We want a new toy for next autumn: a remote-controlled sports car that turns into a dart launcher at the press of a button. Closed, it should look like a plain car with the launcher hidden. Opened, it should aim at least 12 degrees up and throw suction darts 2 m or more, one dart a press, at least four before reloading. Opening should take under 3 seconds, and it must stay open with the motor off. Kids will hold it shut or push it down by hand, and that mustn't break anything. Plan on 100,000 a year.

Closed, it has to fit 400 x 190 x 135 mm and weigh under 1 kg with cells. It runs at 9 V from AA cells, which a child mustn't reach without a tool. It's for dry rooms, hard floor and short carpet: half a metre a second, and able to turn round in a 0.7 m wide hallway. Assume it gets dropped 30 mm onto one wheel. The darts fall under EN 71-1, so at least 57 mm long. The handset is a separate job; it talks 2.4 GHz.

We're a toy moulder with our own toolroom. Our moulds can have side slides, but nothing that moves inside the core. Assembly is people with screwdrivers and hand presses, and nobody on the line sets or tunes anything. Aim for 13 dollars ex works, without cells and handset.

**Design reasoning**

**Turning in a hallway**

The 0.7 m hallway decides the drive. With a 200 mm wheelbase and front wheels that steer 25 degrees, the middle of the rear axle runs on a radius of 200 / tan 25° = 430 mm. That is a 0.86 m circle before I add the body. So the front wheels stay straight, and each rear wheel gets its own motor. Turning about the middle of the rear axle, the nose sweeps a circle of about 560 mm. It also saves a steering servo, which the price wouldn't like.

The cost is torque, because the front wheels must skid sideways. I make them hard, smooth ABS. With 40% of an 850 g car on them and a friction of 0.3, they resist with 1.0 N at 200 mm. The rear tyres push at 73 mm either side, so each needs 1.0 x 200 / 146 = 1.37 N, or 49 mN m at a 35.5 mm radius. A small 130-size motor gives about 1 mN m continuously. Two spur stages of 9 to 39 teeth would give 1 x 18.8 x 0.81 = 15 mN m, which is too little. A third stage of 10 to 40 makes it 75 to 1 and 55 mN m. At 13,500 rpm the wheels then turn at 180 rpm, or 0.67 m/s unloaded.

The two motors lie end to end across the car, in one case with both gear trains. The case is two copies of one moulding, the second turned over, so it needs one mould.

**What tilts**

I could tilt the launcher alone inside a fixed body. But the six cells have to go somewhere. The floor is taken by the lift gear, the receiver board and the drive, so the cells lie across the car in one row under the roof. The firing gear case fills the height between the tub's floor and their tray, with less than a millimetre to spare. A launcher that tilts by itself would hit one or the other.

So the body tilts instead. It is cut in two at the foot of the windscreen. The rear body pitches nose-up by 15 degrees about the rear axle, while a lever and a link on each side keep the front module nearly level. The levers reach 33 mm forward and sit on a 4 mm hexagon steel shaft that turns 68 degrees.

If 0.65 kg pitches, centred 50 mm ahead of the axle, it rises 13 mm. That is 0.083 J over 1.19 rad, or 0.07 N m on average. One motor drives the shaft through a worm and three spur stages, 1,267 to 1. At 7,000 rpm a stroke takes 2.05 s. A plain spur train could sink back with the power off. The worm's lead angle is 4.8 degrees, so it holds as long as friction stays above 0.08.

That same worm means a child who pushes the body down meets a locked train, and a stalled motor could put 1.6 N m on the shaft. A toothed clutch therefore sits between the last wheel and the shaft. A 30 N spring holds it, and I estimate that it slips at 0.29 N m. Two microswitches stop the motor 2 degrees before each end, so the clutch works only when somebody holds or forces the car.

The canopy is split along the middle. Each half rides on a rocker and a stay outside the barrels, so no link crosses the line of fire. A push link from the lever's tail turns the rocker, and a screw head on the same tail pushes the door about 3 degrees open. No extra motor is needed for either.

**Five darts, one at a time**

A revolving magazine with one spring would need a motor that cocks the spring and indexes the darts. I use five fixed barrels, each with its own spring, which the child cocks by pushing the dart in. The motor then only lifts catches. Each spring holds 4.9 N and gives 34 mJ over 12 mm.

A cam lifts the five catches in turn. A catch has its own 0.9 N spring, plus barb friction of about 2 x 0.3 x 4.9 = 2.9 N. At the lobe's 6.8 mm that is 26 mN m. The slanted flank of the catch's finger and friction in its guides may double it, and the 324 to 1 worm drive gives 92. An index wheel with a third microswitch parks the cam midway between two catches. A flat on the cam's shaft fixes both wheels' angles, so nobody on the line has to set those.

**Pieces and how they are made**

At 100,000 a year nearly everything plastic is injection moulded. Shells, tub, chassis and cases are ABS with walls of 1.6 to 2.5 mm and mostly 0.6 to 1 degree of draft. The rear shell's tail falls straight, since a tuck would need a moving piece in the core. The roof door's screw thread is tapped afterwards in a jig.

Links and levers are acetal. In the gear trains nylon and acetal alternate, so no wheel runs on its own material. Tyres and dart cups are TPE, and each cup is moulded over its PP stem.

Pivot pins, axle pins and half shafts are headed from steel wire and run in plain plastic bores; ball bearings would eat the price. For the 30 mm drop I take half the car's weight stopped within 3 mm: 2 x 4.2 N x 11 = 92 N. It acts 12.6 mm outside the start of the shaft's 4 mm wheel seat, which gives 185 MPa in bending, and about the same just inside the shaft's collar. Cold-headed steel takes that, as it yields at about 300 MPa.

Bought in are four motors, three microswitches, the slide switch, LEDs, plugs, gear pins, nuts, screws and the roof screw's insert.

**Cells and wiring**

Each plus contact lies 0.85 mm behind plastic lips. The pip of a cell reaches it, and the flat end of a reversed cell doesn't. A captive screw shuts the roof door.

The board sits on the tub's floor, with a main fuse and a resettable fuse for each motor. Motors, microswitches, lamps and cells have plugs at 2 mm pitch. Only the headlamp leads cross the waist, in a sleeve with a bow of slack.

**Putting it together**

The drive, lift unit and launcher are built aside. Into the tub go the board, drive and lift unit, then the cross shaft, levers, front chassis and links. The lift unit is run to its shut switch beforehand, so that the hexagon brings the levers close to their shut stops. The firing unit is run to its index switch before it joins the breech, or the cam's lobe could land on a catch. The launcher follows, and all the board's plugs go in before the cell tray covers it. Then come canopy, doors, rear shell, bonnet and wheels. Cells change through the roof; reaching the board means taking off the rear shell, the canopy's stays, which are screwed to the tray, and the tray.

**Check against the brief**

- Launcher hidden when closed: met, it lies under canopy and roof with its darts loaded.
- Size: met, about 350 x 168 x 120 mm in 400 x 190 x 135.
- Mass: 850 g estimated; to be weighed.
- 9 V from AA cells, behind a screwed door: met.
- 2.4 GHz: to be tested with the board's radio.
- Speed: met by calculation on a hard floor with fresh cells, 0.67 m/s unloaded with little rolling drag, against 0.5; to be tested on carpet.
- Hallway: met, 560 mm of 700.
- Turning on hard floor: 49 mN m against 55, a thin margin; to be tested.
- Turning on carpet: missed. At a friction of 0.5 each wheel needs 81 mN m. The motor can do it briefly, but its current then reaches about what the 0.25 A fuse holds. Each rear tyre would also have to push 2.3 N with 2.5 N of weight on it, and I can't count on such grip. Before release the front wheels need small rollers round their rims, so that they roll sideways instead of skidding; that has to be tried on carpet.
- Aim and opening time: met, about 14 degrees where the motor stops (12 asked), and about 2 s (under 3 asked).
- Staying open: to be tested. On paper the worm holds, if its friction stays above 0.08; if grease brings it lower, the worm needs a smaller lead angle.
- Forcing by hand: to be tested. The slip torque depends on dry friction in the clutch; if it lets go too late, its teeth need flanks flatter than 30 degrees.
- Shots: met, five where four are asked, one a press.
- Range: to be tested. At 6 m/s the lowest barrel reaches about 2.1 m before air drag, which leaves little in hand. Drag on the 12 mm cup may take all of it, so it has to be worked out, and the dart springs made stronger to suit.
- Dart length: met, 59 mm against 57. Impact energy and the cup's hold on its stem are still to be tested to EN 71-1.
- 30 mm drop: half shafts fine on paper, the rest to be tested. There is no suspension, and I don't expect the axles to survive a fall from a table. A snapped one could leave a child with a sharp stump, so before release the axles and the plastic that holds them must be made tough enough to bend at most, and drops from table height have to prove it.
- Moulds: met, with side slides only.
- Line: nothing to tune, but missed on setting, since the lift unit has to be run to its shut switch before it goes in, and the firing unit to its index switch before it joins the breech. A powered jig that stops each motor on its switch must do this, so that nobody judges the position. And 75 tapping screws are a lot of labour. Missed on tools too: eleven pieces, such as wing, mirrors and lenses, are glued, and the slide switch, cell springs and leads are soldered. Either they become press or snap fits and come in ready-soldered, or you allow a bench for glue and solder; that question is open.
- Price: not costed. Parts, moulding and labour have to be added up against the 13 dollars before moulds are ordered. The shared drive-case mould, plain bores and lack of a steering servo serve it.

Closed, the tub clears the floor by only 8 mm, and the slide switch's knob under it by 6. Open, the tail comes down to about 2 mm, so it may rub on carpet; the tail plate must be raised to clear the pile. The car isn't sealed against water or sand.

The model doesn't have the changes named above yet: its front wheels still have no rollers, its axles and the plastic that holds them are still the ones that I don't expect to survive a fall from a table, its dart springs are no stronger, its tail is still as low, and the powered jig isn't drawn.

design.py (build123d, millimetres) builds the pieces and their assembly, and ends with product, the parts list, where each made piece names the folder of its shop programs. Its other words: bodies: what moves as one, the first standing still; joins: how the copies of a body hold; joints: a tree, each at 0 in the pose drawn; stops: copies that meet at the end of a range; loops: pins that close a linkage; couples: gears, screws, belts and cables; followers: pushed along until they touch; rolls: how it runs on the floor; springs: their two ends; cables: drawn only; order: each copy with the way it comes from, and how far; show: about six seconds of the product at work; along: threaded on before the wire is fixed; yearly: how many are made in a year; spec: the ratings, loads, sizes and flows of such a product; drives: what moves each axis; tools: tool points with their payload. Part 1 of 4:

FILE: design.py
"""Transforming radio-controlled dart launcher car, closed. x: the car's left, y: rearward from the front axle, z: up."""

import cmath
import functools
import math

from build123d import *


# ---- General
DRAFT, LEAST_DRAFT, SHUT_OFF = 1, 0.6, 3.2  # the last is the lean of an edge where steel shuts on steel
CORNER, ROOT = 0.8, 0.4  # inside radius where two walls meet, and at the root of a rib or boss
PANEL, BONNET_WALL, WALL = 2, 2.2, 1.6
SEAM = 0.3  # each panel stands back this far from the seam's line
PLAY = 0.15  # across a running fit
GRIP, LIGHT_GRIP = 0.04, 0.03  # interference under a knurl or on a hexagon
FIRM_GRIP, TYRE_GRIP = 0.09, 1.4  # interference in nylon and in the tyre
GLUE_GAP = 0.06
SCREW, PILOT, SCREW_HOLE, BOSS, EAR = 2.6, 2.1, 2.8, 5.6, 2
SMALL_SCREW, SMALL_PILOT, SMALL_HOLE, SMALL_BOSS = 1.7, 1.4, 1.8, 3.8
STUB, PIN, PIN_HEAD, PIN_HEAD_H, PIVOT_PIN_L = 5, 3, 6, 1.1, 7
PIN_SHANK = 4  # what a pin's wheel or eye runs on; its step to the tip is the stop for the press
END_PLAY, LEAD_IN = 0.2, 0.3
GATE_ROOM, GATE_WELL = 0.7, 2.8  # room for a gate's vestige, and the well that gives it in a seat

# ---- Skins: rows of control points, each from the centre line out to the foot of the left side
SKINS = {
    "bonnet": [
        [(0, -74.5, 0), (21, -73.5, 0), (35.5, -69.5, -1), (65.5, -53, -6), (72, -42, -9), (76, -32, -13), (76, -23.5, -15), (76, -17, -18), (76.5, -12, -20)],
        [(0, -74, 14.5), (20, -73.5, 15), (35, -69.5, 15.5), (66.5, -51.5, 15.5), (72.5, -40, 12.5), (75, -30, 9.5), (75.5, -22.5, 4), (76, -15.5, -6), (76.5, -11, -20)],
        [(0, -72.5, 28.5), (18, -72, 29), (33, -67.5, 30.5), (65.5, -49.5, 30), (72, -38, 28.5), (74.5, -28.5, 26.5), (75, -22, 19.5), (75.5, -15.5, 5), (76.5, -10, -20)],
        [(0, -67.5, 42.5), (16.5, -67, 43.5), (28.5, -62.5, 45.5), (63.5, -44.5, 44), (71.5, -34.5, 43), (74.5, -26.5, 39.5), (74.5, -22, 33.5), (75, -14.5, 13), (76.5, -9, -20)],
        [(0, -53, 56.5), (18.5, -51, 56), (28.5, -48, 58.5), (58.5, -35.5, 58), (69, -28, 56.5), (73, -23.5, 53.5), (74.5, -18.5, 44.5), (75, -11.5, 24), (77, -6.5, -20)],
        [(0, -30, 69), (22, -29, 68), (33, -27.5, 66.5), (55, -21, 66), (64.5, -17.5, 65.5), (72, -15, 63), (74.5, -12.5, 54), (75.5, -7, 28), (77, -4, -20)],
        [(0, -5.5, 73), (21.5, -4.5, 72), (37, -2.5, 69), (48, -1, 67), (60.5, 0.5, 67), (71.5, -0.5, 66), (75.5, -0.5, 58.5), (76.5, 0, 29.5), (78, 0.5, -20)],
        [(0, 14.5, 72), (21.5, 16, 71.5), (40, 16.5, 68), (44, 15.5, 66.5), (56, 16.5, 64), (68, 18, 59.5), (75, 18.5, 50.5), (77, 15, 27.5), (78.5, 12, -20)],
        [(0, 31.5, 72), (21.5, 31.5, 71.5), (38, 31.5, 68.5), (43, 30.5, 67), (52.5, 31.5, 62), (63, 31.5, 53), (73, 32, 41.5), (76.5, 32, 23), (77.5, 32.5, -20)],
        [(0, 49.5, 71.5), (20, 49.5, 71), (36.5, 49, 68.5), (44.5, 48.5, 65.5), (52, 47.5, 59), (59, 47.5, 49.5), (65, 48, 37.5), (67, 48.5, 21.5), (68, 49, -20)],
        [(0, 68, 71.5), (19, 68, 71), (35, 68, 68.5), (44.5, 68, 64), (52.5, 68, 58), (56.5, 68, 48), (59, 68, 37), (59.5, 68, 20.5), (61, 68, -20)],
    ],
    "cabin": [
        [(0, 6, 63.5), (15, 6, 63.5), (35, 6, 59), (43.5, 6, 52.5), (51.5, 6, 42), (56, 6, 24), (58, 6, 0)],
        [(0, 22, 76.5), (15.5, 22, 76), (35, 22, 72.5), (44, 22, 64.5), (53.5, 22, 49.5), (58.5, 22, 26), (60.5, 22, 0)],
        [(0, 48, 88.5), (15, 48, 87.5), (32.5, 48, 85), (44, 48, 75), (57, 48, 54.5), (61.5, 48, 28.5), (62.5, 48, 0)],
        [(0, 76, 96.5), (14.5, 76, 95.5), (30, 76, 94), (44, 76, 85.5), (59, 76, 62), (62.5, 76, 30.5), (63, 76, 0)],
        [(0, 108, 99), (17, 108, 98), (35.5, 108, 97), (48, 108, 88.5), (58.5, 108, 66.5), (61.5, 108, 32.5), (62.5, 108, 0)],
        [(0, 140, 99.5), (19.5, 140, 98.5), (42, 140, 97.5), (52.5, 140, 88.5), (57.5, 140, 68.5), (58.5, 140, 34.5), (60, 140, 0)],
        [(0, 168, 98.5), (20, 168, 98), (43, 168, 97.5), (55.5, 168, 89.5), (60, 168, 71), (59.5, 168, 34.5), (61, 168, 0)],
        [(0, 194, 97.5), (19.5, 194, 96.5), (40.5, 194, 95.5), (54.5, 194, 87.5), (59.5, 194, 69), (59.5, 194, 35), (60.5, 194, 0)],
        [(0, 214, 94.5), (17.5, 214, 94), (35, 214, 92), (48.5, 214, 83.5), (55.5, 214, 65.5), (57, 214, 33), (58, 214, 0)],
        [(0, 234, 82), (15.5, 234, 82), (29, 234, 79.5), (41, 234, 71.5), (47, 234, 56.5), (50.5, 234, 28.5), (51.5, 234, 0)],
    ],
    "haunch": [  # the tail falls straight: its tuck would need a lifter in the core
        [(0, 152, 0), (26, 152, 0), (51.5, 152.5, 0), (71, 154, -1), (78.5, 159, -3), (82.5, 165.5, -7), (83.5, 175, -13), (84, 186.5, -20)],
        [(0, 153.5, 25.5), (26, 153.5, 25.5), (51.5, 153.5, 25.5), (71, 155, 25.5), (78.5, 160, 24.5), (82, 167, 17.5), (83, 176.5, 3.5), (84, 190, -20)],
        [(0, 153.5, 53), (26, 153.5, 53), (51.5, 153.5, 53), (71, 155, 53.5), (78.5, 160, 51.5), (81.5, 167, 45), (82.5, 178.5, 25.5), (84, 193.5, -20)],
        [(0, 161.5, 77), (25, 162, 77), (51, 162, 77.5), (69.5, 163.5, 76), (77.5, 167, 72), (81, 173, 63.5), (82.5, 184, 34.5), (84.5, 197, -20)],
        [(0, 184, 88), (24, 184, 88.5), (47, 184.5, 88.5), (64.5, 183.5, 88), (75.5, 185.5, 85), (80.5, 188.5, 75.5), (82.5, 194.5, 39), (84.5, 200.5, -20)],
        [(0, 214.5, 89.5), (20, 213.5, 90), (38, 211.5, 90.5), (52, 208, 89.5), (71.5, 209, 85.5), (80.5, 209, 76.5), (83, 207, 39), (84.5, 205, -20)],
        [(0, 242, 85.5), (17, 241, 86), (32, 238.5, 86), (44.5, 235, 85.5), (68, 231, 81), (80, 227.5, 70.5), (83.5, 218, 36.5), (85, 209, -20)],
        [(0, 264, 75.5), (17.5, 263, 76), (32.5, 260, 76), (48, 255, 74), (69, 247, 69), (80.5, 238.5, 56.5), (83, 225, 29.5), (84.5, 213, -20)],
        [(0, 269.5, 56.5), (18, 268.5, 56.5), (35, 264.5, 56.5), (51.5, 259, 54), (70, 249.5, 48.5), (80, 240, 40), (83, 227.5, 16), (84.5, 216.5, -20)],
        [(0, 270, 28.5), (19, 269, 28.5), (36.5, 265, 29), (52.5, 259, 27), (70.5, 250, 24.5), (80.5, 240.5, 15), (83, 229.5, 0.5), (84.5, 219, -20)],
        [(0, 271, 0), (20, 269.5, 0), (37.5, 265.5, -2), (53.5, 259.5, -4), (72, 250.5, -7), (81, 240.5, -12), (83, 231, -16), (84, 221.5, -20)],
    ],
}
BONNET_RIB, BONNET_CHANNEL, FENDER_RISE, HAUNCH_STEP, NOSE_RECESS = 1.2, 0.8, 0.5, 0.8, 0.9

# ---- Seams and openings; a third number rounds the corner
DOOR_TIP, DOOR_TOP, WINDOW_KINK, HINGE_LINE = (62.4, 33), (139.8, 70), (139.3, 79), 46.3
COWL_SEAM = [DOOR_TIP, (58.5, 48, 22), (45, 61, 30), (26.4, 67.8), (26.4, 115)]
COWL_PLAN = [(-41.5, 26.6), (0, 7, 88), (41.5, 26.6), (41.5, 45), (-41.5, 45)]
BELT_SEAM = [(83.4, 48), (102, 60.4, 60), (121.5, 66.2, 80), DOOR_TOP]
PILLAR_SEAM = [WINDOW_KINK, (150, 96.5), (162, 115)]
DOOR_REAR = [(143.5, HINGE_LINE), (144, 13.2)]
DOOR_FOOT = (63.3, 9.3)
ROOF_SEAM = [(0, 74.4), (28, 76.2), (33.2, 100), (37.2, 126), (39.8, 150), (40, 188, 16), (29, 203, 20), (0, 208, 60)]
SIDE_WINDOW = [(34.5, 70.2), (47, 63.5, 20), (60, 52, 20), (65.5, 40), (83, 51.5), (102, 63.8, 60), (134, 73.5), (133.5, 79.5), (143.5, 92.5), (112, 92.5, 200), (76, 89.3, 60), (54, 81.5, 90)]
WINDSCREEN = [(0, 0), (44, 0), (39.5, 26), (32.5, 52, 150), (27, 76), (0, 90)]
GLASS_STEP = 0.5
COWL_LIP, FLANK_LIP, FLANK_LIP_Z = 11, 5, 44
FRONT_ARCH = [(-33.3, 0), (-30, 60, 30.5), (30, 60, 30.5), (33.3, 0)]  # the legs spread by 3 degrees for the mould's shut-off
REAR_ARCH = [(162.8, 0), (163.6, 75.2, 36), (236.1, 75.2, 36), (240.3, 0)]  # and so does the rear leg here
HEADLAMP = [(35, 36, 0.6), (39.2, 28, 0.6), (61, 27.8, 0.6), (60.8, 35.6, 0.6)]
LAMP_PANEL = [(18.5, 22.2), (27, 36.8), (61.8, 36.6), (62, 17.5, 2), (31, 17.5), (29.5, 19)]  # half of it: it runs on under the grille
BROW, BROW_RISE = [(61.5, 41.5, 1), (61.5, 36), (26.8, 36), (18.4, 21.6)], 0.6
HONEYCOMB, COMB_CELL, COMB_PITCH, COMB_ROWS, COMB_DEPTH = (21.6, 24), 1.5, 2.2, 7, 0.3
COMB_ZONE = [(19.6, 22.8), (41, 22.8), (36, 36.5), (27.2, 36.5)]
LAMP_PANEL_BAR = (29, 63, 21, 22.2)
GRILLE_TOP, GRILLE_HALF, GRILLE_SLOTS, GRILLE_PITCH, GRILLE_SLOT, GRILLE_SLANT = 37.6, 23, 5, 2.2, 1.3, 30
LENS_FLUTES, LAMP_AT = (29.9, 31.9, 33.9), (49, -45, 32)
LED_SOCKET, REFLECTOR_FACE, REFLECTOR_T, REFLECTOR_SLANT = 5.6, -4.6, 1.4, 27
TAIL_PANEL = [(-50, 53, 3), (-44, 35, 3), (44, 35, 3), (50, 53, 3)]

# ---- Wheels
WHEELBASE, FRONT_R, REAR_R = 200, 27.5, 35.5
FRONT_AXLE, REAR_AXLE = (0, FRONT_R), (WHEELBASE, REAR_R)
FRONT_DISC_X, FRONT_IN, FRONT_OUT, FRONT_HUB_L, FRONT_CAP, AXLE_PIN_L = 69, -8.5, 6.5, 6, 2.2, 20
REAR_DISC_X, REAR_HUB_L, REAR_CAP, RIM_SEAT_L = 72, 11.7, 2.6, 7
RIM_R, RIM_IN, RIM_OUT, DISC, SPOKES, TREAD_BLOCKS, TREAD = 32.7, -9, 10.8, 1.8, 5, 30, 0.9
SHAFT, SHAFT_TIP, SHAFT_THREAD, SHAFT_COLLAR, SHAFT_SHOULDER = 4, 3, 3, 8.4, 6.4
SHAFT_X, SHAFT_RIB_X, SHAFT_COLLAR_X, SHAFT_THREAD_X, SHAFT_END_X = 20.5, 20.7, (56.8, 58.3), 72.5, 79.4

# ---- Front chassis and splitter
SPLITTER_Z, SPLITTER_EDGE_Z, CHASSIS_Z, FLANK_Z, FLOOR = 8.3, 10, 11.3, 9, 2
SPLITTER = [(0, -43), (46, -41, 10), (58, -31.5), (76, -31.5), (79.5, -38.5, 2), (70.5, -52.5, 40), (52, -69.5, 60), (31.5, -78, 1), (27, -71), (0, -72.5)]
INTAKE = [(-28.6, SPLITTER_EDGE_Z), (28.6, SPLITTER_EDGE_Z), (24.6, 19.4, 2), (-24.6, 19.4, 2)]
INTAKE_PLAN = [(-30, -72.6), (0, -78.6, 130), (30, -72.6), (30, -69.3), (0, -75, 130), (-30, -69.3)]
CHASSIS_IN, CHASSIS_OUT = 48.7, 51.2
CHASSIS_FLOOR = [(0, -62), (30, -62, 4), (CHASSIS_OUT, -46), (CHASSIS_OUT, 42), (0, 42)]
CHASSIS_CHEEK = [(-45, CHASSIS_Z), (42, CHASSIS_Z), (66, 28, 5), (58, 34, 6), (28, 33, 10), (13, 51.5, 10), (-2, 60, 14), (-18, 58.5, 10), (-30, 47, 10), (-31, 25, 10), (-45, 15.5)]
FRONT_TOWERS = [(30, -50, 40), (22, 8, 58)]  # x, y and top
SPLITTER_SCREWS = [(41, -47), (0, -52), (-41, -47)]
CHASSIS_RIB, CHASSIS_RIB_H = 1.4, 13
AXLE_STUB, AXLE_WEB, AXLE_GUSSET = 8.5, [(CHASSIS_OUT, 14), (61.5, 24.5), (61.5, 30.5), (CHASSIS_OUT, 41)], (28, 40)
LAMP_SOCKET_AT, LAMP_SOCKET, LAMP_PLUG, PLUG_KEY, PLUG_DEPTH = (36, -4, 38), (8, 10, 6.4), (5.8, 6.9, 4.5), (2, 0.4), 5.5  # JST PH, wire to wire
TOWER, TOWER_BORE, HEAD_SEAT = 8.8, 5.8, 5.4
LINK_LUG, LINK_LUG_X, LUG_WEBS = [(20, CHASSIS_Z), (42, CHASSIS_Z), (42, 55, 5), (31, 55, 5)], (38.7, 41.9), (22, 40.5)
WIRE_SLEEVE, SLEEVE_FORK, SLEEVE_HOLE = 6, (28.5, 24, 43), (24.5, 49.5)
PLUG_HOLE, PLUG_HOLE_AT = 7.6, (21.3, 53.1)  # the wide end of the keyhole in the breech passes a JST PH plug

# ---- Tub
TUB_Z, TUB_IN, TUB_OUT, TUB_TOP, TUB_NOSE, SILL_BACK, TAIL_Z = 8, 39, 41.5, 75, 57, 0.5, 19.5
TUB_UNDERSIDE = [(TUB_NOSE, TUB_Z), (212, TUB_Z), (232, TAIL_Z)]
TUB_SIDE = [(TUB_NOSE, TUB_Z), (186, TUB_Z), (185, TUB_TOP), (143, TUB_TOP), (139, 67, 3), (106, 67, 4), (100, 54), (86, 54, 2), (83, 46, 3), (69, 46, 6), (TUB_NOSE, 24, 8)]
RAIL_SIDE = [(180, TUB_Z), *TUB_UNDERSIDE[1:], (256, TAIL_Z), (255.6, 31), (238, 42, 6), (213, 42, 2), (212, 33.4, 0.5), (204.8, 33.4, 1), (204.2, 24.2, 0.5), (195.8, 24.2, 0.5), (195.2, 33.4, 1), (188, 33.4, 0.5), (187.4, 42, 1), (180.5, 42)]
RAIL_SECTION, TAIL_RIB = [(TUB_IN, TUB_Z), (43.2, TUB_Z), (42.7, 43), (40.8, 43), (40.5, 22.8, CORNER), (TUB_IN, 22.8)], (253.6, 255.2, 30)
TAIL_PLATE = [(0, 231.9), (58, 231.9), (62, 240), (79, 240, 1), (71.5, 249.5, 20), (53.5, 260, 60), (30, 268, 100), (0, 271.5, 100)]
DIFFUSER = [(-36, TAIL_Z + FLOOR), (36, TAIL_Z + FLOOR), (32, 32, 2), (-32, 32, 2)]
DIFFUSER_PLAN = [(-37, 267), (0, 272.4, 200), (37, 267), (37, 264), (0, 269.4, 200), (-37, 264)]
COVER_Y, COVER_TOP, COVER_HALF, COVER_R, FLOOR_RIB_X = 67, 39.9, 35.2, 7, 12  # the cover over the cross shaft
COVER_TOWERS, COVER_SEAT, COVER_NOTCHES = [(-25, 78), (-5, 78)], 28, [(21, 40, 83.5), (-1, 5, 90)]  # for the lift case's ear and the aiming LED's leads
TAIL_TOWER, SHELL_EAR, TAIL_GATE = (30, 253, 64), (47, 172), (45, 260.7)
BOARD_AT, BOARD_SIZE, BOARD_Z, BOARD_T = (-14.2, 156), (47, 50), 18.2, 1.6
BOARD_HOLES, BOARD_HOLE, SWITCH_ON_BOARD, SLIDE_HOLE = [(-19.5, -21), (19.5, 21), (19.5, -21), (-19.5, 21)], 2.7, (0, 20), 1.6
PLUG_PITCH = 2  # JST PH; each plug has its middle on the board, its turn and its poles
PLUGS = {"cells": ((11.5, -20.5), 0, 2), "fire": ((-10.6, -20.5), 0, 4), "left": ((12, 21), 0, 2), "right": ((-12, 21), 0, 2),
         "lift": ((19.5, 14), 90, 2), "ends": ((19.5, 4.5), 90, 4), "lamps": ((19.5, -5), 90, 2), "aim": ((19.5, -12.5), 90, 2)}

# ---- Waist and canopy linkage: pivots as (y, z), planes as x
LIFT_TRAVEL = 68  # of the cross shaft; the rear body pitches by 15 degrees
CROSS_SHAFT, LEVER_PIN, LEVER_TAIL = (90, 24), (57, 28), 25
LINK_ON_TUB, LINK_ON_CHASSIS = (75, 40.5), (37, 50)
STOP_R, STOP_D, STOP_END_X = 13.4, 5, 47.8
ROCKER_PIVOT, ROCKER_TIP, ROCKER_PIN, ROLLER_ARM = (111.5, 61), (100, 34), (60, 56), 21
STAY_FOOT, STAY_PIN = (133, 85), (96, 80)
LEVER_X, LEVER_T, LINK_X, ROCKER_X, PUSH_X, STAY_X, LINK_T = 44.4, 4, 34.7, 45.4, 48.6, 39.5, 3
CROSS_SHAFT_X = LEVER_X + LEVER_T - 1.2  # the shaft's ends bottom in the levers
EYE, LEVER_EYE, LEVER_HUB, LEVER_HUB_X, PUSH_HUB, HEX = 4.5, 5.6, 8, 37.6, 7, 4
TRUSS_RIB, TRUSS_PITCH, TRUSS_DEPTH = 1, 6, 1.2
ROLLER_D, ROLLER_X, ROLLER_GRIP = 10, 39, 2.6
WASHER_HEAD, WASHER_HEAD_H, PIVOT_SCREW_L = 7.4, 2.2, 6

# ---- Doors, mirrors, wing
HINGE_AT, KNUCKLE, DOOR_PIN, DOOR_PIN_L, DOOR_PIN_HEAD = (69, 147.3), 6, 2, 23.6, 4.4
LOWER_LUG, UPPER_LUG = (22, 25.2), (42.2, HINGE_LINE - SEAM)
STRAP_Z, STRAP_PLAN = (25.4, 44.6), [(55, 105), (59.5, 105), (70.2, 143.9), (55, 143.6)]
STRAP_PANEL, STRAP_PANEL_DEPTH = [(117, 28), (141, 28), (141, 42.2), (117, 42.2)], 0.5
PANEL_SCREWS, PANEL_SEAT_X, PANEL_BOSS = [(147.6, 18.2), (147.6, 36.5)], 56, 6.6  # the upper one lies behind the knuckle
SPRING_X, SPRING_ON_DOOR, SPRING_ON_TUB = 49.1, (128, 50), (157, 50)
SHOULDER_D, SHOULDER_L, SHOULDER_THREAD = 3.2, 4.8, 5.5  # the screws that the spring hooks on
DOOR_SPRING = {"wire": 0.4, "outer": 4.5, "active_coils": 26, "free_length": 19.5}
RAMP_RISE, RAMP_Z = 2.3, (25, 42)
DOOR_SWING, BLOCK_SUNK = 20, 0.6
DOOR_ARMS_Z, DOOR_ARM_T, DOOR_ARM_TIP, DOOR_STOP_X, DOOR_STOP_Y = (30.5, 40), 1.8, (43.5, 142.9), 51, 132.2
MIRROR_AT, MIRROR_X, MIRROR_LEAN, MIRROR_PEG_L = (69, 50), 60, 124, 2.8
WING_HALF, WING_NOSE, WING_TAIL, WING_T, PLATE_T = 72, (221, 100.6), (242, 112.4), 6, 4
WING_PLATE = [(214.6, 98.8, 1.5), (218, 96.4, 2), (262.6, 105, 3), (268, 111, 2), (250.3, 121, 4), (233, 111.4, 60)]
WING_RIDGE = [(213, 98.4), WING_NOSE, WING_TAIL, (269, 110.9)]
POST_X, POST_Y, POST_T, POST_FOOT = 20, (228.5, 241), 4.2, 78
WING_GATE = POST_X, sum(POST_Y) / 2

# ---- Gearing. Each gear case has its own frame (u, v, w), with w along the gear pins, but across them in the drive's case, and its seam at w = 0.
MODULE, PINION_Z, WHEEL_Z, SHIFT, BACKLASH, PRESSURE_ANGLE = 0.5, 12, 36, 0.3, 0.1, 20
LIFT_GEAR_Z, LIFT_MODULE, LIFT_PINION_Z, LIFT_WHEEL_Z = 44, 0.7, 10, 32
DRIVE_TEETH = [(9, 39), (9, 39), (10, 40)]  # pinion and wheel of each mesh from the motor on: 75 to 1, for turning on the spot
FACE, PINION_FACE, COLLAR, GEAR_HUB, GEAR_BOSS, DRIVE_GEAR_BOSS = 3, 4, 0.5, 6.4, 4.2, 3.4
THRUST_RING, THRUST_RIB, THRUST_RIB_R = 3.2, 1.4, 4  # they keep a gear's gate off the case: the ring runs inside it, the rib beside the wheel
GEAR_PIN, DRIVE_PIN_L, CASE_PIN_L = 2, 12, 20  # ISO 2338
STAGE = MODULE * (PINION_Z + WHEEL_Z) / 2
STEP = FACE + COLLAR
STACK = [k * STEP - FACE / 2 for k in range(3)]  # w of the wheels behind a worm
WORM_LEAD, WORM_TURNS, WORM_TIP, WORM_ROOT, WORM_LAND, WORM_REACH = math.pi * MODULE, 8, 3.55, 2.5, 0.45, 10
MOTOR_D, MOTOR_FLATS, MOTOR_L, MOTOR_CAP, MOTOR_TABS, MOTOR_TAB_X = 20.1, 15.1, 25, 5, 3, 6.6  # size 130
MOTOR_BOSS, MOTOR_BOSS_H, MOTOR_SHAFT, MOTOR_SHAFT_L = 6.1, 1.6, 2, 9
ON_SHAFT, PINION_L, WORM_CORE = MOTOR_BOSS_H + 0.2, 5, 1.3  # a pinion is pressed flush with the shaft's end, a worm to the step in its bore
EAR_R, EAR_REACH, CASE_BOSS_L = 3.2, 5.4, 8
DRIVE_V = [MODULE * sum(map(sum, DRIVE_TEETH[k:])) / 2 for k in range(3)]  # of motor, first and second gear, behind the axle
DRIVE_MOTOR_X, DRIVE_GEAR_X, DRIVE_DEPTH, DRIVE_HALF, DRIVE_FRONT, DRIVE_BACK = 29, 36.5, 10.8, 38.6, -10.8, 44.2
NECK_X, NECK, NECK_HEAD, NECK_HEAD_X, NECK_RIB_V, NECK_RIB_H, NECK_SCREW = 60.1, 7.8, 12, 54.5, 2.4, 9.5, (49.5, -7.6)
DRIVE_EARS = [(22, -15.7), (-22, -15.7), (12, 49.6), (-12, 49.6)]
DRIVE_PINS, DRIVE_DOWEL, DRIVE_WINDOW = [(27, DRIVE_V[1]), (23.7, DRIVE_V[2])], (14, 14), (-2.4, 2.4, 32.5, 40.5, 1)
LIFT_X, LIFT_DEPTH = 26.4, {1: 11, -1: 14}
LIFT_GEAR_U = LIFT_MODULE * (LIFT_PINION_Z + LIFT_WHEEL_Z) / 2
LIFT_MID_U = LIFT_GEAR_U + MODULE * (LIFT_GEAR_Z + PINION_Z) / 2
LIFT_PINS = [(LIFT_MID_U + STAGE, 0), (LIFT_MID_U, 0), (LIFT_GEAR_U, 0)]
LIFT_MOTOR = (LIFT_MID_U + STAGE + WORM_REACH, STAGE), 180
LIFT_ROOM = [(-12.3, -12.3, 12), (51, -12.3, 10), (51, 1.7, 2.1), (83, 1.7, 1.5), (83, 22.3, 1.5), (34, 22.3, 2), (31, 12.3, 2.1), (-12.3, 12.3, 12)]
LIFT_EARS = [((-15, -9.4), 32), ((-2, 17.7), 270), ((21, 17.7), 270), ((68, -3.7), 90), ((70, 27.7), 270)]  # place, and the way to the wall
LIFT_MOUNTS = [((-17.7, 0), 0), ((43, 27.7), 270)]
LIFT_PINION_L, LIFT_WHEEL_W = 8, (-1.6, 2.9)
CLUTCH_R, CLUTCH_TEETH, CLUTCH_TOOTH, CLUTCH_FLANK, CLUTCH_BACK_W, CLUTCH_LIFT = 8, 8, 0.8, 30, 5.2, 1.1
SPRING_GUIDE, DISC_PILOT, DISC_END, SEAT_W, SEAT_FLANGE, SEAT_JOURNAL = 8.6, 6.3, (7.6, 3.1), -11.5, 12, 10
PILOT_BOSS_W = 9.2
CLUTCH_SPRING = {"wire": 1.1, "outer": 11.2, "active_coils": 3, "free_length": 16.2}  # 30 N: the teeth ride out at 0.29 N m, dry
CAM_HUB, CAM_NOSE, CAM_ARM, CAM_T, SWITCH_U = 10.8, 1.5, 10.6, 4.5, 11
# Sealed long-stroke microswitch: above its holes the plunger stands 7.2 free, trips at 6.4 and may be pressed to 5.1; from the plunger's end its tags are COM, NO and NC
SWITCH_L, SWITCH_H, SWITCH_T, SWITCH_FOOT, SWITCH_PITCH, SWITCH_HOLE, SWITCH_TAGS = 13.3, 6.5, 5.3, 1.5, 8.3, 2, (-4.15, 0, 4.15)
PLUNGER_D, PLUNGER_TIP, PLUNGER_AT, PLUNGER_FREE, PLUNGER_TRAVEL, PLUNGER_PRESS = 1.8, 0.8, -3.5, 7.2, 2.1, 1.15
SWITCH_SCREW_L = 10
SLIDE_L, SLIDE_W, SLIDE_H, SLIDE_KNOB, SLIDE_TRAVEL, SLIDE_PINS = 12.7, 6.9, 8, (4, 3, 4), 4, (-4.7, 0, 4.7)
LED_D, LED_FLANGE, LED_LEAD_X, LED_LEAD_L = 3, 3.8, 1.27, 4

# ---- Launcher. Its frame (u, v, w) lies on the breech's front face, and the darts point along w.
LAUNCHER_Z, BREECH_Y, BARRELS, BARREL_RING, BARREL_D, BARREL_TAIL_D = 63, 95, 5, 10.8, 10, 9.4
MUZZLE, BARREL_COLLAR, COLLAR_LIP, COLLAR_RIM, MUZZLE_SLOT, CUP_TIP, CUP_D, SLEEVE_D, SLEEVE_L, STEM_D = 30, 17, 0.4, 0.45, (1.8, 4.5), 50.5, 12, 7.6, 14.5, 5.5
BARREL_BAND, BARREL_RIB, BARREL_SOCKET, BARREL_SOCKET_H, MUZZLE_LEAD = 13.5, 1.2, 11.2, 2.5, 0.6
BARREL_ROOM = 0.24  # across each spigot and socket of the breech, so that all five barrels go on at once
DART_L = 59  # EN 71-1 asks at least 57 of a suction dart
STEM_TIP, SHOULDER, TAIL_D, NECK_D, BARB_CONE, CHAMBER, CHAMBER_L, SPIGOT_H, MOUTH_LEAD = 45.5, 13, 4, 2.2, 1.6, 6.5, 25, 1, 0.7
PUSHER_T, PUSHER_FLAT, CUP_KEY, CUP_KEY_W, CUP_RIVET, STEM_POCKETS, STEM_POCKET = 4.5, 2.75, 3.6, (38.5, 41.5), 1.8, (14.5, 19.5, 24.5), (3, 4)
CORE_D, CORE, AIM_LED_W = 7, (3, 27), 25
CATCH_T, CATCH_HALF, CATCH_EAR, CATCH_STOP, CATCH_HEAD, CATCH_SEAT, CATCH_ROOM, CATCH_TRAVEL, GUIDE_WALL = 2.6, 3.5, 4.7, 13.6, 15.2, 14, 20, 1.8, 1.2
CATCH_FINGER, CATCH_SCREW_R, CATCH_SCREW_L, CAM_ROOM = [(0, 5.05, 0.8), (CATCH_HALF, 8.3, 1)], 11.5, 6, 14.2
CATCH_SPRING = {"wire": 0.25, "outer": 2.4, "active_coils": 8, "free_length": 8}  # 0.9 N
CATCH_PLAY = 0.25  # between a catch and its cover
CATCH_R = BARREL_RING + NECK_D / 2 + 0.05
TRIP_BASE, TRIP_LOBE, TRIP_NOSE, TRIP_SHAFT = 4.8, 6.8, 1, (4.6, 1.7)
INDEX_R, INDEX_LAG, INDEX_HUB, INDEX_W, INDEX_FLOOR = 8.5, 6, 7.4, (-5.5, -10.6, -13.6), 1.6
DART_SPRING = {"wire": 0.5, "outer": 6.3, "active_coils": 8, "free_length": 21.5}
BREECH_FOOT, BREECH_SCREWS = 39.5, [(98.4, 42.5), (98.4, 49.8)]
FIRE_Y, FIRE_DEPTH = 117.5, {1: 11.7, -1: 7.7}
FIRING_HUB_L = FIRE_DEPTH[1] - GATE_ROOM - STACK[2]
FIRE_PINS = [(-STAGE, -STAGE), (-STAGE, 0)]
FIRE_MOTOR = (-2 * STAGE, -STAGE - WORM_REACH), 90
FIRE_ROOM = [(9.9, 9.9, 9.8), (-22, 9.9, 9.8), (-22, -4, 2.1), (-28.5, -6.5, 2), (-34.3, -18, 2), (-34.3, -51.2, 1.5), (-13.7, -51.2, 1.5), (-13.7, -22.2, 2.1), (-2.1, -22.2, 8), (-2.1, -9.9, 2.1), (9.9, -9.9, 9.8)]
FIRE_EAR, FIRE_MOUNTS = ((-8.3, -38), 180), [((-28, 1.5), 0), ((27, -4), 175)]

# ---- Cells: six AA (IEC LR6, 14.5 x 50.5 at most, with a pip 1 high at least) across the tray
CELLS, CELL_D, CELL_L, CELL_PITCH, FIRST_CELL_Y = 6, 14.3, 50.3, 14.8, 113.4
TRAY_HALF, TRAY_ROOM, TRAY_OUT, TRAY_TOP, TRAY_FLOOR = 28.5, 29.5, 31.2, 90, TUB_TOP + WALL  # the contacts lie on pads at the first of these
CELL_Z = TRAY_FLOOR + CELL_D / 2
CELL_Y = [FIRST_CELL_Y + k * CELL_PITCH for k in range(CELLS)]
TRAY_Y = CELL_Y[0] - CELL_PITCH / 2, CELL_Y[-1] + CELL_PITCH / 2
ROOF_SCREW_Y, HOOK_Y, SKIRT_Z, SKIRT_Y = 201, 74.5, 68.5, 146
TRAY_SCREW, TRAY_LUG_ROOM, TRAY_LUG_LEAD = (148, 71), 0.06, 0.8  # a lug on each side, between the tub's walls
ROOF_THREAD, ROOF_TAP_DRILL, ROOF_SCREW_L, ROOF_NECK, ROOF_NECK_L, ROOF_BOSS, INSERT_D, INSERT_L, SCREW_WELL = 3, 2.5, 10, 2.3, 6, 9.2, 4, 4, 6.5
STRIP, CONTACT_H, CONTACT_EDGE, BUTTON_D, BUTTON_H, TAG_W, TAG_Z = 0.3, 11.4, 6.3, 4, 0.35, 2.6, 72
LIP_X, LIP_HALF, LIP_TOP, PAD_HALF, CONTACT_BARB, MARK, MARK_X = (27, 28.15), 3.9, 82, 2.4, 0.35, (6, 1.2, 0.3), 16
SNAP_ROOM, BARB_PAD_HALF = 0.25, 3  # the first lies between a contact's top edge and its barb
CELL_SPRING = {"wire": 0.5, "outer": 4.8, "active_coils": 5, "free_length": 10}  # 6 N on this cell, 4.4 N on the shortest (49.2)
LEAD_HOLE, LEAD_HOLE_UP = 1.2, 1.4


# ==== Modelling helpers. A feature lies along an axis; (u, v) are the other two coordinates in their usual order.
def spot(axis, uv, w):
    u, v = (uv.real, uv.imag) if isinstance(uv, complex) else uv[:2]
    return Vector(*{"x": (w, u, v), "y": (u, w, v), "z": (u, v, w)}[axis])


def polar(origin, length, degrees):
    return origin[0] + length * math.cos(math.radians(degrees)), origin[1] + length * math.sin(math.radians(degrees))


def bearing(a, b):
    return math.degrees(math.atan2(b[1] - a[1], b[0] - a[0]))


def slope(degrees):
    return math.tan(math.radians(degrees))


def both_sides(half):
    """A whole outline from its half at positive u."""
    return half + [(-c[0], *c[1:]) for c in reversed(half) if c[0]]


def rectangle(u0, u1, v0, v1, r=0):
    return [(u0, v0, r), (u1, v0, r), (u1, v1, r), (u0, v1, r)]


def hexagon(across):
    return [polar((0, 0), across / math.sqrt(3), 60 * k) for k in range(6)]


def chain(bends, axis, w):
    """A closed wire of arcs (start, middle, end) and the straights between them."""
    edges = []
    for (a, mid, b), (following, _, _) in zip(bends, bends[1:] + bends[:1]):
        if abs(b - a) > 1e-6:
            edges.append(Edge.make_three_point_arc(*(spot(axis, p, w) for p in (a, mid, b))))
        edges.append(Edge.make_line(spot(axis, b, w), spot(axis, following, w)))
    return Wire(edges)


def polygon(corners, axis, w, inset=0):
    """An outline through corners (u, v, radius), moved inward by inset."""
    points, bends = [complex(*c[:2]) for c in corners], []
    after = points[1:] + points[:1]
    sense = math.copysign(1, sum((a.conjugate() * b).imag for a, b in zip(points, after)))
    for corner, before, p, beyond in zip(corners, points[-1:] + points, points, after):
        a, b = (p - before) / abs(p - before), (beyond - p) / abs(beyond - p)
        half = cmath.phase(b / a) / 2
        left = 1j * a * cmath.exp(1j * half)
        p += sense * left * inset / math.cos(half)
        r = max(corner[2] - inset * math.copysign(1, half * sense), 0.1) if corner[2:] and corner[2] else 0
        cut = r * abs(math.tan(half))
        bends.append((p - a * cut, p + math.copysign(r, half) * left * (1 / math.cos(half) - 1), p + b * cut))
    return chain(bends, axis, w)


def belt(discs, axis, w, inset=0):
    """The outline of a belt round discs (u, v, radius), listed anticlockwise."""
    rings, bends = [(complex(u, v), r - inset) for u, v, r in discs], []
    leave = [cmath.phase(b - a) - math.acos((r - s) / abs(b - a)) for (a, r), (b, s) in zip(rings, rings[1:] + rings[:1])]
    for (centre, r), start, end in zip(rings, leave[-1:] + leave, leave):
        bends.append(tuple(centre + cmath.rect(r, start + (end - start) % math.tau * f) for f in (0, 0.5, 1)))
    return chain(bends, axis, w)


def prism(corners, axis, w0, w1, draft=0, inset=0, shape=polygon):
    """An outline extruded from w0 to w1, narrowing by the draft."""
    base = shape(corners, axis, w0, inset)
    if not draft:
        return Solid.extrude(Face(base), spot(axis, (0, 0), w1 - w0))
    return Solid.make_loft([base, shape(corners, axis, w1, inset + abs(w1 - w0) * slope(draft))], ruled=True)


def post(d, axis, at, w0, w1, draft=DRAFT):
    """A round post, d across at w0, narrowing by the draft."""
    base = Plane(spot(axis, at, w0), z_dir=spot(axis, (0, 0), w1 - w0))
    if not draft:
        return Solid.make_cylinder(d / 2, abs(w1 - w0), base)
    return Solid.make_cone(d / 2, d / 2 - abs(w1 - w0) * slope(draft), abs(w1 - w0), base)


def bore(d, axis, at, w0, w1):
    return post(d, axis, at, w0, w1, 0)


def pilot(axis, at, w0, w1):
    """The cored hole of a tapping screw, which enters at w0."""
    return post(PILOT + 0.05, axis, at, w0, w1, 0.5)


def gate_well(at, z):
    """Sunk into a seat at height z, under the gate of the piece that stands on it."""
    return post(GATE_WELL, "z", at, z, z - GATE_ROOM, 10)


def lead_in(d, axis, at, w, way, size=LEAD_IN):
    """The cone at the mouth of a bore that runs from w in the given sense."""
    return post(d + 2 * size, axis, at, w, w + way * (size + 0.1), 45)


def d_shaft(d, flat, w0, w1, grip=0):
    """A tapering shaft along z with one flat toward +y; with a grip, the bore that is pressed on it."""
    return post(d - grip, "z", (0, 0), w0, w1, 0.5) & prism(rectangle(-d, d, -d, flat - grip / 2), "z", w0, w1, 0.5)


def block(x0, x1, y0, y1, z0, z1):
    return prism(rectangle(x0, x1, y0, y1), "z", z0, z1)


def tapering(half, z0, z1, y0, y1, lean):
    """A block about the centre line whose two sides lean inward from z0 to z1."""
    return prism(both_sides([(half, z0), (half - abs(z1 - z0) * slope(lean), z1)]), "y", y0, y1)


def turned(profile):
    """A solid of revolution about z, from corners (r, z, radius)."""
    return Solid.revolve(Face(polygon(profile, "y", 0)), 360, Axis.Z)


def around(shape, count):
    return [Rot(Z=360 * k / count) * shape for k in range(count)]


def pair(shape):
    return [shape, shape.mirror(Plane.YZ)]


def inside_corners(part):
    """The sharp inside edges of a moulding, but for those of steps too low for a radius."""
    found, beside = ShapeList(), {}
    for face in part.faces():
        area = face.area
        for edge in face.edges():
            if area > CORNER * edge.length:
                normal = face.normal_at(edge @ 0.5)
                if edge in beside and normal.cross(beside[edge]).dot(edge % 0.5) < -0.7:
                    found.append(edge)
                beside[edge] = normal
    return found


def other_hand(shape, plane=Plane.YZ):
    with BuildPart() as mirrored:
        add(shape)
        mirror(about=plane, mode=Mode.REPLACE)
    return mirrored.part


# ==== Skins
@functools.cache
def weights(count, t):
    """How much each of count control points draws a cubic spline at t, 0 to count - 3."""
    knots, span = [0] * 3 + list(range(count - 2)) + [count - 3] * 3, min(max(int(t), 0), count - 4) + 3
    shares = {span: 1.0}
    for degree in (1, 2, 3):
        rise = {k: (t - knots[k]) / (knots[k + degree] - knots[k]) for k in shares}
        shares = {k: shares.get(k, 0) * rise.get(k, 0) + shares.get(k + 1, 0) * (1 - rise.get(k + 1, 0)) for k in range(span - degree, span + 1)}
    return tuple(shares.items())


def skin_point(name, across, along):
    """across counts columns from the centre line, along counts rows."""
    rows = SKINS[name]
    last, total = len(rows[0]) - 1, [0, 0, 0]
    for i, a in weights(len(rows), along):
        for j, b in weights(2 * last + 1, across + last - 1):
            x, y, z = rows[i][abs(j - last)]
            total = [t + a * b * c for t, c in zip(total, (math.copysign(x, j - last), y, z))]
    return Vector(*total)


def under_skin(name, across, along, depth):
    p = skin_point(name, across, along)
    normal = (skin_point(name, across + 0.001, along) - p).cross(skin_point(name, across, along + 0.001) - p)
    return p - normal.normalized() * depth


def ease(t, start, end):
    f = min(max((t - start) / (end - start), 0), 1)
    return f * f * (3 - 2 * f)


def relief(name, across, along):
    """Height of the ribs and creases over the smooth skin."""
    if name == "haunch":
        return -HAUNCH_STEP * ease(across, 3.08, 2.92) * ease(along, 6, 4.6) * (0.25 + 0.75 * ease(along, 0.8, 1.8))
    brow = ease(along, 1.72, 1.92) * ease(along, 6.3, 5.2)
    rib = BONNET_RIB * ease(abs(across - 1), 0.2, 0.03) * ease(along, 3.3, 5.6)
    channel = BONNET_CHANNEL * ease(across, 1.9, 2.1) * ease(across, 3.08, 2.9)
    fender = FENDER_RISE * ease(across, 2.9, 3.08) * ease(across, 4.6, 3.2)
    return rib + (fender - channel) * brow


def stations(end, step, fine=()):
    """Steps from 0 to end, closer near the creases."""
    out = [0]
    while out[-1] < end:
        out.append(out[-1] + min([step] + [0.055 + 0.4 * max(abs(out[-1] - f) - 0.14, 0) for f in fine]))
    return [t * end / out[-1] for t in out]


CREASES = {"bonnet": ((1, 2, 3), (1.82,)), "haunch": ((3,), ())}


@functools.cache
def skin(name, depth=0):
    """The solid under a skin, lofted through its sections; depth moves the surface inward, and leaves the creases off."""
    creased = name in CREASES and not depth
    fine_across, fine_along = CREASES[name] if creased else ((), ())
    half = stations(len(SKINS[name][0]) - 2, 0.34, fine_across)
    end = len(SKINS[name]) - 3
    columns, rows, sections = [-u for u in half[:0:-1]] + half, stations(end, 0.25, (-0.2, *fine_along, end + 0.2)), []
    for v in rows:
        points = [under_skin(name, u, v, depth - (relief(name, u, v) if creased else 0)) for u in half]
        if v in (rows[0], rows[-1]):  # the end sections are flat
            normal = (points[-1] - points[0]).cross(Vector(1, 0, 0)).normalized()
            along = Vector(0, 0, 1) if abs(normal.Z) > abs(normal.Y) else Vector(0, 1, 0)
            points = [p - along * (normal.dot(p - points[0]) / normal.dot(along)) for p in points]
        points = [Vector(-p.X, p.Y, p.Z) for p in points[:0:-1]] + [Vector(0, points[0].Y, points[0].Z)] + points[1:]
        sections.append(Wire([Edge.make_spline(points, parameters=columns), Edge.make_line(points[-1], points[0])]))
    return Solid.make_loft(sections)


def behind_cowl(inset, lip=(0, 0), draft=0):
    """All that lies behind the bonnet's rear edge; lip moves the edge back, on the flanks and on top."""
    flanks = prism([(DOOR_FOOT[0] + 0.3, 0), *COWL_SEAM, (120, 115), (120, 0)], "x", -90, 90, inset=inset)
    return Pos(Y=lip[0]) * flanks + Pos(Y=lip[1]) * prism(COWL_PLAN, "z", 50, 110, draft, inset - 20 * slope(draft))


def roof_prism(inset):
    return prism(both_sides(ROOF_SEAM), "z", 60, 115, inset=inset)


def lamp_window(inset):
    return prism(HEADLAMP, "y", -70, -40, DRAFT, inset - 0.25)


def shell_boss(x, y, z):
    """A screw boss that hangs from a shell down to z."""
    return post(BOSS, "z", (x, y), z, z + 22, -LEAST_DRAFT) - pilot("z", (x, y), z, z + 22)

# ==== Front module
def honeycomb():
    """The mesh between the grille's frame and each lamp."""
    cells, row_pitch = [], COMB_PITCH * math.sqrt(3) / 2
    for row in range(COMB_ROWS):
        x, z = HONEYCOMB[0] + row * COMB_PITCH / 2, HONEYCOMB[1] + row * row_pitch
        while x < HEADLAMP[1][0] - COMB_CELL - (z - HEADLAMP[1][1]) * slope(GRILLE_SLANT):
            cells += pair(prism([shifted((x, z), corner[::-1]) for corner in hexagon(COMB_CELL)], "y", -74, -60, LEAST_DRAFT, -0.07))
            x += COMB_PITCH
    return cells


def with_honeycomb(body):
    """The mesh goes through the nose's outer layer only."""
    layer = Compound(pair(prism(COMB_ZONE, "y", -76, -58))) - skin("bonnet", NOSE_RECESS + COMB_DEPTH)
    mesh = Compound((body & layer).solids()) - honeycomb()
    return (body - layer).solid().fuse(*mesh.solids(), glue=True)


def front_outside():
    with BuildPart() as marks:  # grille slots and lamp panels
        for k in range(GRILLE_SLOTS):
            top, half = GRILLE_TOP - k * GRILLE_PITCH, GRILLE_HALF - k * GRILLE_PITCH * slope(GRILLE_SLANT)
            add(prism(both_sides([(half, top), (half - GRILLE_SLOT * slope(GRILLE_SLANT), top - GRILLE_SLOT)]), "y", -76, -62, LEAST_DRAFT, -0.07))
        add(prism(both_sides(LAMP_PANEL), "y", -76, -40, LEAST_DRAFT, -0.2) - pair(prism(rectangle(*LAMP_PANEL_BAR), "y", -77, -39, -LEAST_DRAFT, 0.1)))
        add(skin("bonnet", NOSE_RECESS), mode=Mode.SUBTRACT)
    with BuildPart() as lip:  # lies under the canopy's front edge
        add(block(-70, 70, 12, 75, FLANK_LIP_Z, 90))
        add(behind_cowl(0, (COWL_LIP, COWL_LIP)), mode=Mode.SUBTRACT)
        add(behind_cowl(0, (FLANK_LIP, COWL_LIP)) - block(-COWL_PLAN[2][0], COWL_PLAN[2][0], 0, 130, 0, 120), mode=Mode.SUBTRACT)
        add(behind_cowl(-1.5), mode=Mode.INTERSECT)
        add(skin("cabin", PANEL + 0.5), mode=Mode.INTERSECT)
    with BuildPart() as outside:
        add(skin("bonnet"))
        add(prism(both_sides(BROW), "y", -38, -78, LEAST_DRAFT, -0.25) & skin("bonnet", -BROW_RISE))  # the brow, and the grille's frame
        add(behind_cowl(-SEAM), mode=Mode.SUBTRACT)
        add(marks.part, mode=Mode.SUBTRACT)
        add(pair(lamp_window(0)), mode=Mode.SUBTRACT)
        add(lip.part)
    return outside.part


def front_inside():
    with BuildPart() as inside:
        add(skin("bonnet", BONNET_WALL))
        add(behind_cowl(-SEAM - PANEL, draft=-DRAFT) & block(-90, 90, 0, 130, FLANK_LIP_Z, 120), mode=Mode.SUBTRACT)  # web that carries the lip
        add(skin("cabin", PANEL + 2.3) & block(-70, 70, 12, 90, 2, 110))
        for x, y, z in FRONT_TOWERS:
            add(pair(shell_boss(x, y, z)), mode=Mode.SUBTRACT)
        add(prism(FRONT_ARCH, "x", -100, 100) - block(-58, 58, -40, 40, -1, 70))
        add(prism(INTAKE, "y", -100, -62, inset=-SEAM))
        add(prism([(-110, -30), (-110, CHASSIS_Z), (0, CHASSIS_Z), (0, FLANK_Z), (110, FLANK_Z), (110, -30)], "x", -100, 100))
    return inside.part


def make_front_shell():
    with BuildPart() as shell:
        add(front_outside())
        add(front_inside(), mode=Mode.SUBTRACT)
        add(with_honeycomb(shell.part), mode=Mode.REPLACE)
    return shell.part


def lens_outside():
    with BuildPart() as outside:
        add(block(25, 70, -75, -38, 20, 44))
        add(skin("bonnet", 0.1), mode=Mode.INTERSECT)
        flutes = [prism(rectangle(24, 71, z - 0.5, z + 0.5), "y", -76, -37, LEAST_DRAFT, -0.25) for z in LENS_FLUTES]
        add([(flute & lamp_window(-0.3)) - skin("bonnet", NOSE_RECESS) for flute in flutes], mode=Mode.SUBTRACT)
    return outside.part


def lens_blank():
    x, y, z = LAMP_AT
    with BuildPart() as blank:
        add(lamp_window(0.03))
        add(skin("bonnet", BONNET_WALL + 0.3), mode=Mode.SUBTRACT)
        add(post(LED_SOCKET, "y", (x, z), y, y - 17, -LEAST_DRAFT))  # socket of the LED
        add(post(LED_D + GLUE_GAP, "y", (x, z), y, y - 7, 0.5), mode=Mode.SUBTRACT)
    return blank.part


@functools.cache
def make_left_lens():
    with BuildPart() as lens:
        add(lens_blank())
        add(lens_outside(), mode=Mode.INTERSECT)
    return lens.part


def make_right_lens():
    return other_hand(make_left_lens())


def reflector_front():
    """All that lies before the reflector's face."""
    return prism([(u, REFLECTOR_FACE + u * slope(REFLECTOR_SLANT)) for u in (-30, 30)] + [(30, -45), (-30, -45)], "z", -30, 30)


def make_reflector():
    """Sits on the lens's socket, about the LED's axis; turned over, it serves the other side."""
    with BuildPart() as reflector:
        add(prism(rectangle(-14, 12.5, -4.8, 4.8, 1), "y", -13, 8, LEAST_DRAFT))
        add(Pos(Y=REFLECTOR_T) * reflector_front(), mode=Mode.INTERSECT)
        add(post(8.6, "y", (0, 0), 0, -9, -LEAST_DRAFT))
        add(reflector_front(), mode=Mode.SUBTRACT)
        add(post(LED_SOCKET + GLUE_GAP, "y", (0, 0), 0, -17, -LEAST_DRAFT), mode=Mode.SUBTRACT)
    return reflector.part


def tower(x, y, floor, top):
    """A pillar, still without its bore, that brings a screw from below up to a shell's boss."""
    return post(TOWER, "z", (x, y), top, floor, -LEAST_DRAFT)


def tower_bore(x, y, floor, top):
    return post(TOWER_BORE, "z", (x, y), top - EAR, floor, -LEAST_DRAFT) + bore(SCREW_HOLE, "z", (x, y), top - EAR, top)


def between_walls(x, z):
    """The room between two side walls, which open upward from x at height z."""
    return prism(both_sides([(x, z), (x + 90 * slope(LEAST_DRAFT), z + 90)]), "y", -100, 300)


def chassis_half():
    """The left half of the front chassis, before its holes."""
    top, ((front_x, front_y, _), (rear_x, rear_y, _)) = CHASSIS_Z + FLOOR, FRONT_TOWERS
    with BuildPart() as half:
        add(prism(CHASSIS_CHEEK, "x", CHASSIS_IN, CHASSIS_OUT))
        add(between_walls(CHASSIS_IN, top), mode=Mode.SUBTRACT)
        add(prism(CHASSIS_FLOOR, "z", CHASSIS_Z, top))
        fillet(inside_corners(half.part).filter_by(Axis.Y), FLOOR / 2)
        add(post(AXLE_STUB, "x", FRONT_AXLE, CHASSIS_OUT, AXLE_STUB_X))
        add(prism(AXLE_WEB, "y", -2, 2) & prism(rectangle(-1, 1, 0, 60), "x", CHASSIS_OUT, AXLE_STUB_X, DRAFT))  # a web outside the cheek and a gusset inside carry the stub
        add(prism(rectangle(AXLE_GUSSET[0], CHASSIS_OUT - 1, -1, 1), "z", top, AXLE_GUSSET[1], LEAST_DRAFT))
        add(prism(LINK_LUG, "x", *LINK_LUG_X) & prism(rectangle(*LINK_LUG_X, 0, 60), "z", top - 0.5, 60, LEAST_DRAFT))  # lug of the front link
        add([prism(rectangle(LINK_LUG_X[0] + 1, CHASSIS_OUT - 1, y - 0.8, y + 0.8), "z", top, 30, LEAST_DRAFT) for y in LUG_WEBS])  # box it to the cheek
        for ends in ((-1, rear_y), (CHASSIS_IN + 1, rear_y)), ((-1, front_y), (front_x, front_y)), ((front_x, front_y), (rear_x, rear_y)):  # ribs between the towers
            add(prism([(*at, CHASSIS_RIB / 2) for at in ends], "z", top, top + CHASSIS_RIB_H, LEAST_DRAFT, shape=belt) & block(0, 60, -60, 60, 0, 60))
        add([tower(x, y, top, z) for x, y, z in FRONT_TOWERS])
        fillet(inside_corners(half.part).filter_by(lambda edge: not math.isclose(edge.center().Y, CHASSIS_CHEEK[0][0]) and edge.center().Y < CHASSIS_FLOOR[-1][1] - 0.1), ROOT)
    return half.part


def make_front_chassis():
    top = CHASSIS_Z + FLOOR
    with BuildPart() as chassis:
        add(pair(chassis_half()))
        x, y, z = SLEEVE_FORK  # pinches the wire sleeve
        add(prism(rectangle(x - 5, x + 5, y - 1.3, y + 1.3), "z", top, z + 4, LEAST_DRAFT))
        fillet(chassis.edges(Select.LAST).group_by(Axis.Z)[0], ROOT)
        add([post(BOSS, "z", at, top, top + 6) for at in SPLITTER_SCREWS])
        add(prism([(x, z, WIRE_SLEEVE / 2 - 0.15), (x, z + 10, WIRE_SLEEVE / 2)], "y", y - 2, y + 2, shape=belt), mode=Mode.SUBTRACT)
        (x, _, z), (width, _, height) = LAMP_SOCKET_AT, LAMP_SOCKET
        add(prism(rectangle(x - width / 2, x + width / 2, -2, 2), "z", z - height / 2, AXLE_GUSSET[1], -LEAST_DRAFT, -0.02), mode=Mode.SUBTRACT)  # cradle of the lamps' socket
        add(pair(bore(PIN - GRIP, "x", FRONT_AXLE, AXLE_HEAD_X - AXLE_PIN_L - 0.6, AXLE_STUB_X) + lead_in(PIN - GRIP, "x", FRONT_AXLE, AXLE_STUB_X, -1, 0.15)), mode=Mode.SUBTRACT)
        add(pair(bore(PIN_SHANK + PLAY, "x", LEVER_PIN, CHASSIS_IN - 1, CHASSIS_OUT)) + pair(bore(STUB + PLAY, "x", LINK_ON_CHASSIS, *LINK_LUG_X)), mode=Mode.SUBTRACT)
        add([hole for x, y, z in FRONT_TOWERS for hole in pair(tower_bore(x, y, CHASSIS_Z, z))], mode=Mode.SUBTRACT)
        add([pilot("z", at, CHASSIS_Z, top + 6) for at in SPLITTER_SCREWS], mode=Mode.SUBTRACT)
    return chassis.part


def make_splitter():
    with BuildPart() as splitter:
        add(prism(both_sides(SPLITTER), "z", SPLITTER_EDGE_Z, SPLITTER_Z))
        add(prism(both_sides(SPLITTER), "z", SPLITTER_EDGE_Z, CHASSIS_Z, 35))  # bevelled blade
        add(prism(INTAKE_PLAN, "z", SPLITTER_EDGE_Z, 21, 2) & prism(INTAKE, "y", -90, -60))
        mouth = prism(INTAKE, "y", -80, -68, DRAFT, 2) - Pos(Y=0.8) * prism(INTAKE_PLAN, "z", SPLITTER_EDGE_Z, 21, 2)
        add(mouth.solids().sort_by(Axis.Y)[0], mode=Mode.SUBTRACT)
        add([bore(SCREW_HOLE, "z", at, SPLITTER_Z, CHASSIS_Z) for at in SPLITTER_SCREWS], mode=Mode.SUBTRACT)
        add([bore(HEAD_SEAT, "z", at, SPLITTER_Z, CHASSIS_Z - EAR) for at in SPLITTER_SCREWS], mode=Mode.SUBTRACT)
    return splitter.part


# ==== Wheels, about z, which points outward
def spoke_pattern(r):
    """What stands on a wheel's disc of radius r, and what is cut from it."""
    slot = [(0.34 * r, 0, 0.045 * r), (0.83 * r, -0.075 * r, 0.07 * r), (0.83 * r, 0.075 * r, 0.07 * r)]
    half = 180 / SPOKES
    pad = [(0.25 * r, 0), polar((0, 0), 1.1 * r, -0.55 * half), polar((0, 0), 1.1 * r, 0.55 * half)]
    dent = [(0.6 * r, -0.045 * r), (0.95 * r, -0.17 * r), (0.95 * r, 0.17 * r), (0.6 * r, 0.045 * r)]
    raised = Rot(Z=half) * (prism(pad, "z", DISC, DISC + 1, 10) - prism(dent, "z", DISC + 1.1, DISC + 0.4, 20))
    border = prism(slot, "z", DISC, DISC + 0.7, 10, -1.1, belt)
    return around(raised, SPOKES) + around(border, SPOKES), around(prism(slot, "z", 0, DISC + 1, -8, shape=belt), SPOKES)


def make_front_wheel():
    r, dish = FRONT_R, FRONT_R - 3.3
    raised, slots = spoke_pattern(dish)
    with BuildPart() as wheel:
        add(turned([(0, -FRONT_HUB_L), (3.8, -FRONT_HUB_L), (3.95, 0), (r - 2.4, 0), (r - 2.1, FRONT_IN), (r - 0.15, FRONT_IN, 0.4), (r, 0), (r - 0.12, FRONT_OUT, 1), (r - 2, FRONT_OUT, 0.4), (dish, DISC), (0, DISC)]))
        add(raised)
        add(slots, mode=Mode.SUBTRACT)
        add(post(10, "z", (0, 0), DISC, DISC + 1.3, 10))  # hub ring round the pin's head
        add(bore(PIN_HEAD + 0.6, "z", (0, 0), FRONT_CAP, 5), mode=Mode.SUBTRACT)
        Hole((PIN_SHANK + PLAY) / 2)
    return wheel.part


def rim_radius(z):
    return RIM_R - (RIM_OUT - z) * slope(LEAST_DRAFT)


def make_rear_rim():
    dish = RIM_R - 3.1
    raised, slots = spoke_pattern(dish)
    with BuildPart() as rim:
        add(turned([(0, -REAR_HUB_L), (3.9, -REAR_HUB_L), (4.1, 0, DISC / 2), (RIM_R - 2.3, 0, DISC / 2), (RIM_R - 2, RIM_IN), (rim_radius(RIM_IN), RIM_IN), (RIM_R, RIM_OUT),
                    (RIM_R + 0.7, RIM_OUT), (RIM_R + 0.6, RIM_OUT + 1.2, 0.6), (RIM_R - 1.5, RIM_OUT + 1.2, 0.4), (dish, DISC, DISC / 2), (0, DISC)]))
        add(raised)
        add(slots, mode=Mode.SUBTRACT)
        add(post(12.5, "z", (0, 0), DISC, REAR_CAP + 1, 10))  # hub ring round the nut
        add(bore(9.5, "z", (0, 0), REAR_CAP, 6), mode=Mode.SUBTRACT)
        add(bore(SHAFT - GRIP, "z", (0, 0), -RIM_SEAT_L, SHAFT_THREAD_X - REAR_DISC_X), mode=Mode.SUBTRACT)
        add(post(SHAFT, "z", (0, 0), -RIM_SEAT_L, -REAR_HUB_L, -DRAFT), mode=Mode.SUBTRACT)  # leads the shaft in
        Hole((SHAFT_THREAD + 0.2) / 2)
    return rim.part


def make_tyre():
    middle, shoulder = (RIM_IN + RIM_OUT) / 2, 1.2
    with BuildPart() as tyre:
        add(turned([(rim_radius(RIM_IN) - TYRE_GRIP / 2, RIM_IN), (REAR_R - 0.3, RIM_IN, shoulder), (REAR_R, middle), (REAR_R - 0.3, RIM_OUT, shoulder), (RIM_R - TYRE_GRIP / 2, RIM_OUT)]))
        for edge, stagger in (RIM_IN - 1, 0), (RIM_OUT + 1, 180 / TREAD_BLOCKS):
            inner = middle + math.copysign(1, edge)
            groove = prism([(-0.7, inner), (0.7, inner), (2.9, edge), (0.9, edge)], "x", REAR_R - TREAD, REAR_R + 1)
            add(around(Rot(Z=stagger) * groove, TREAD_BLOCKS), mode=Mode.SUBTRACT)
    return tyre.part
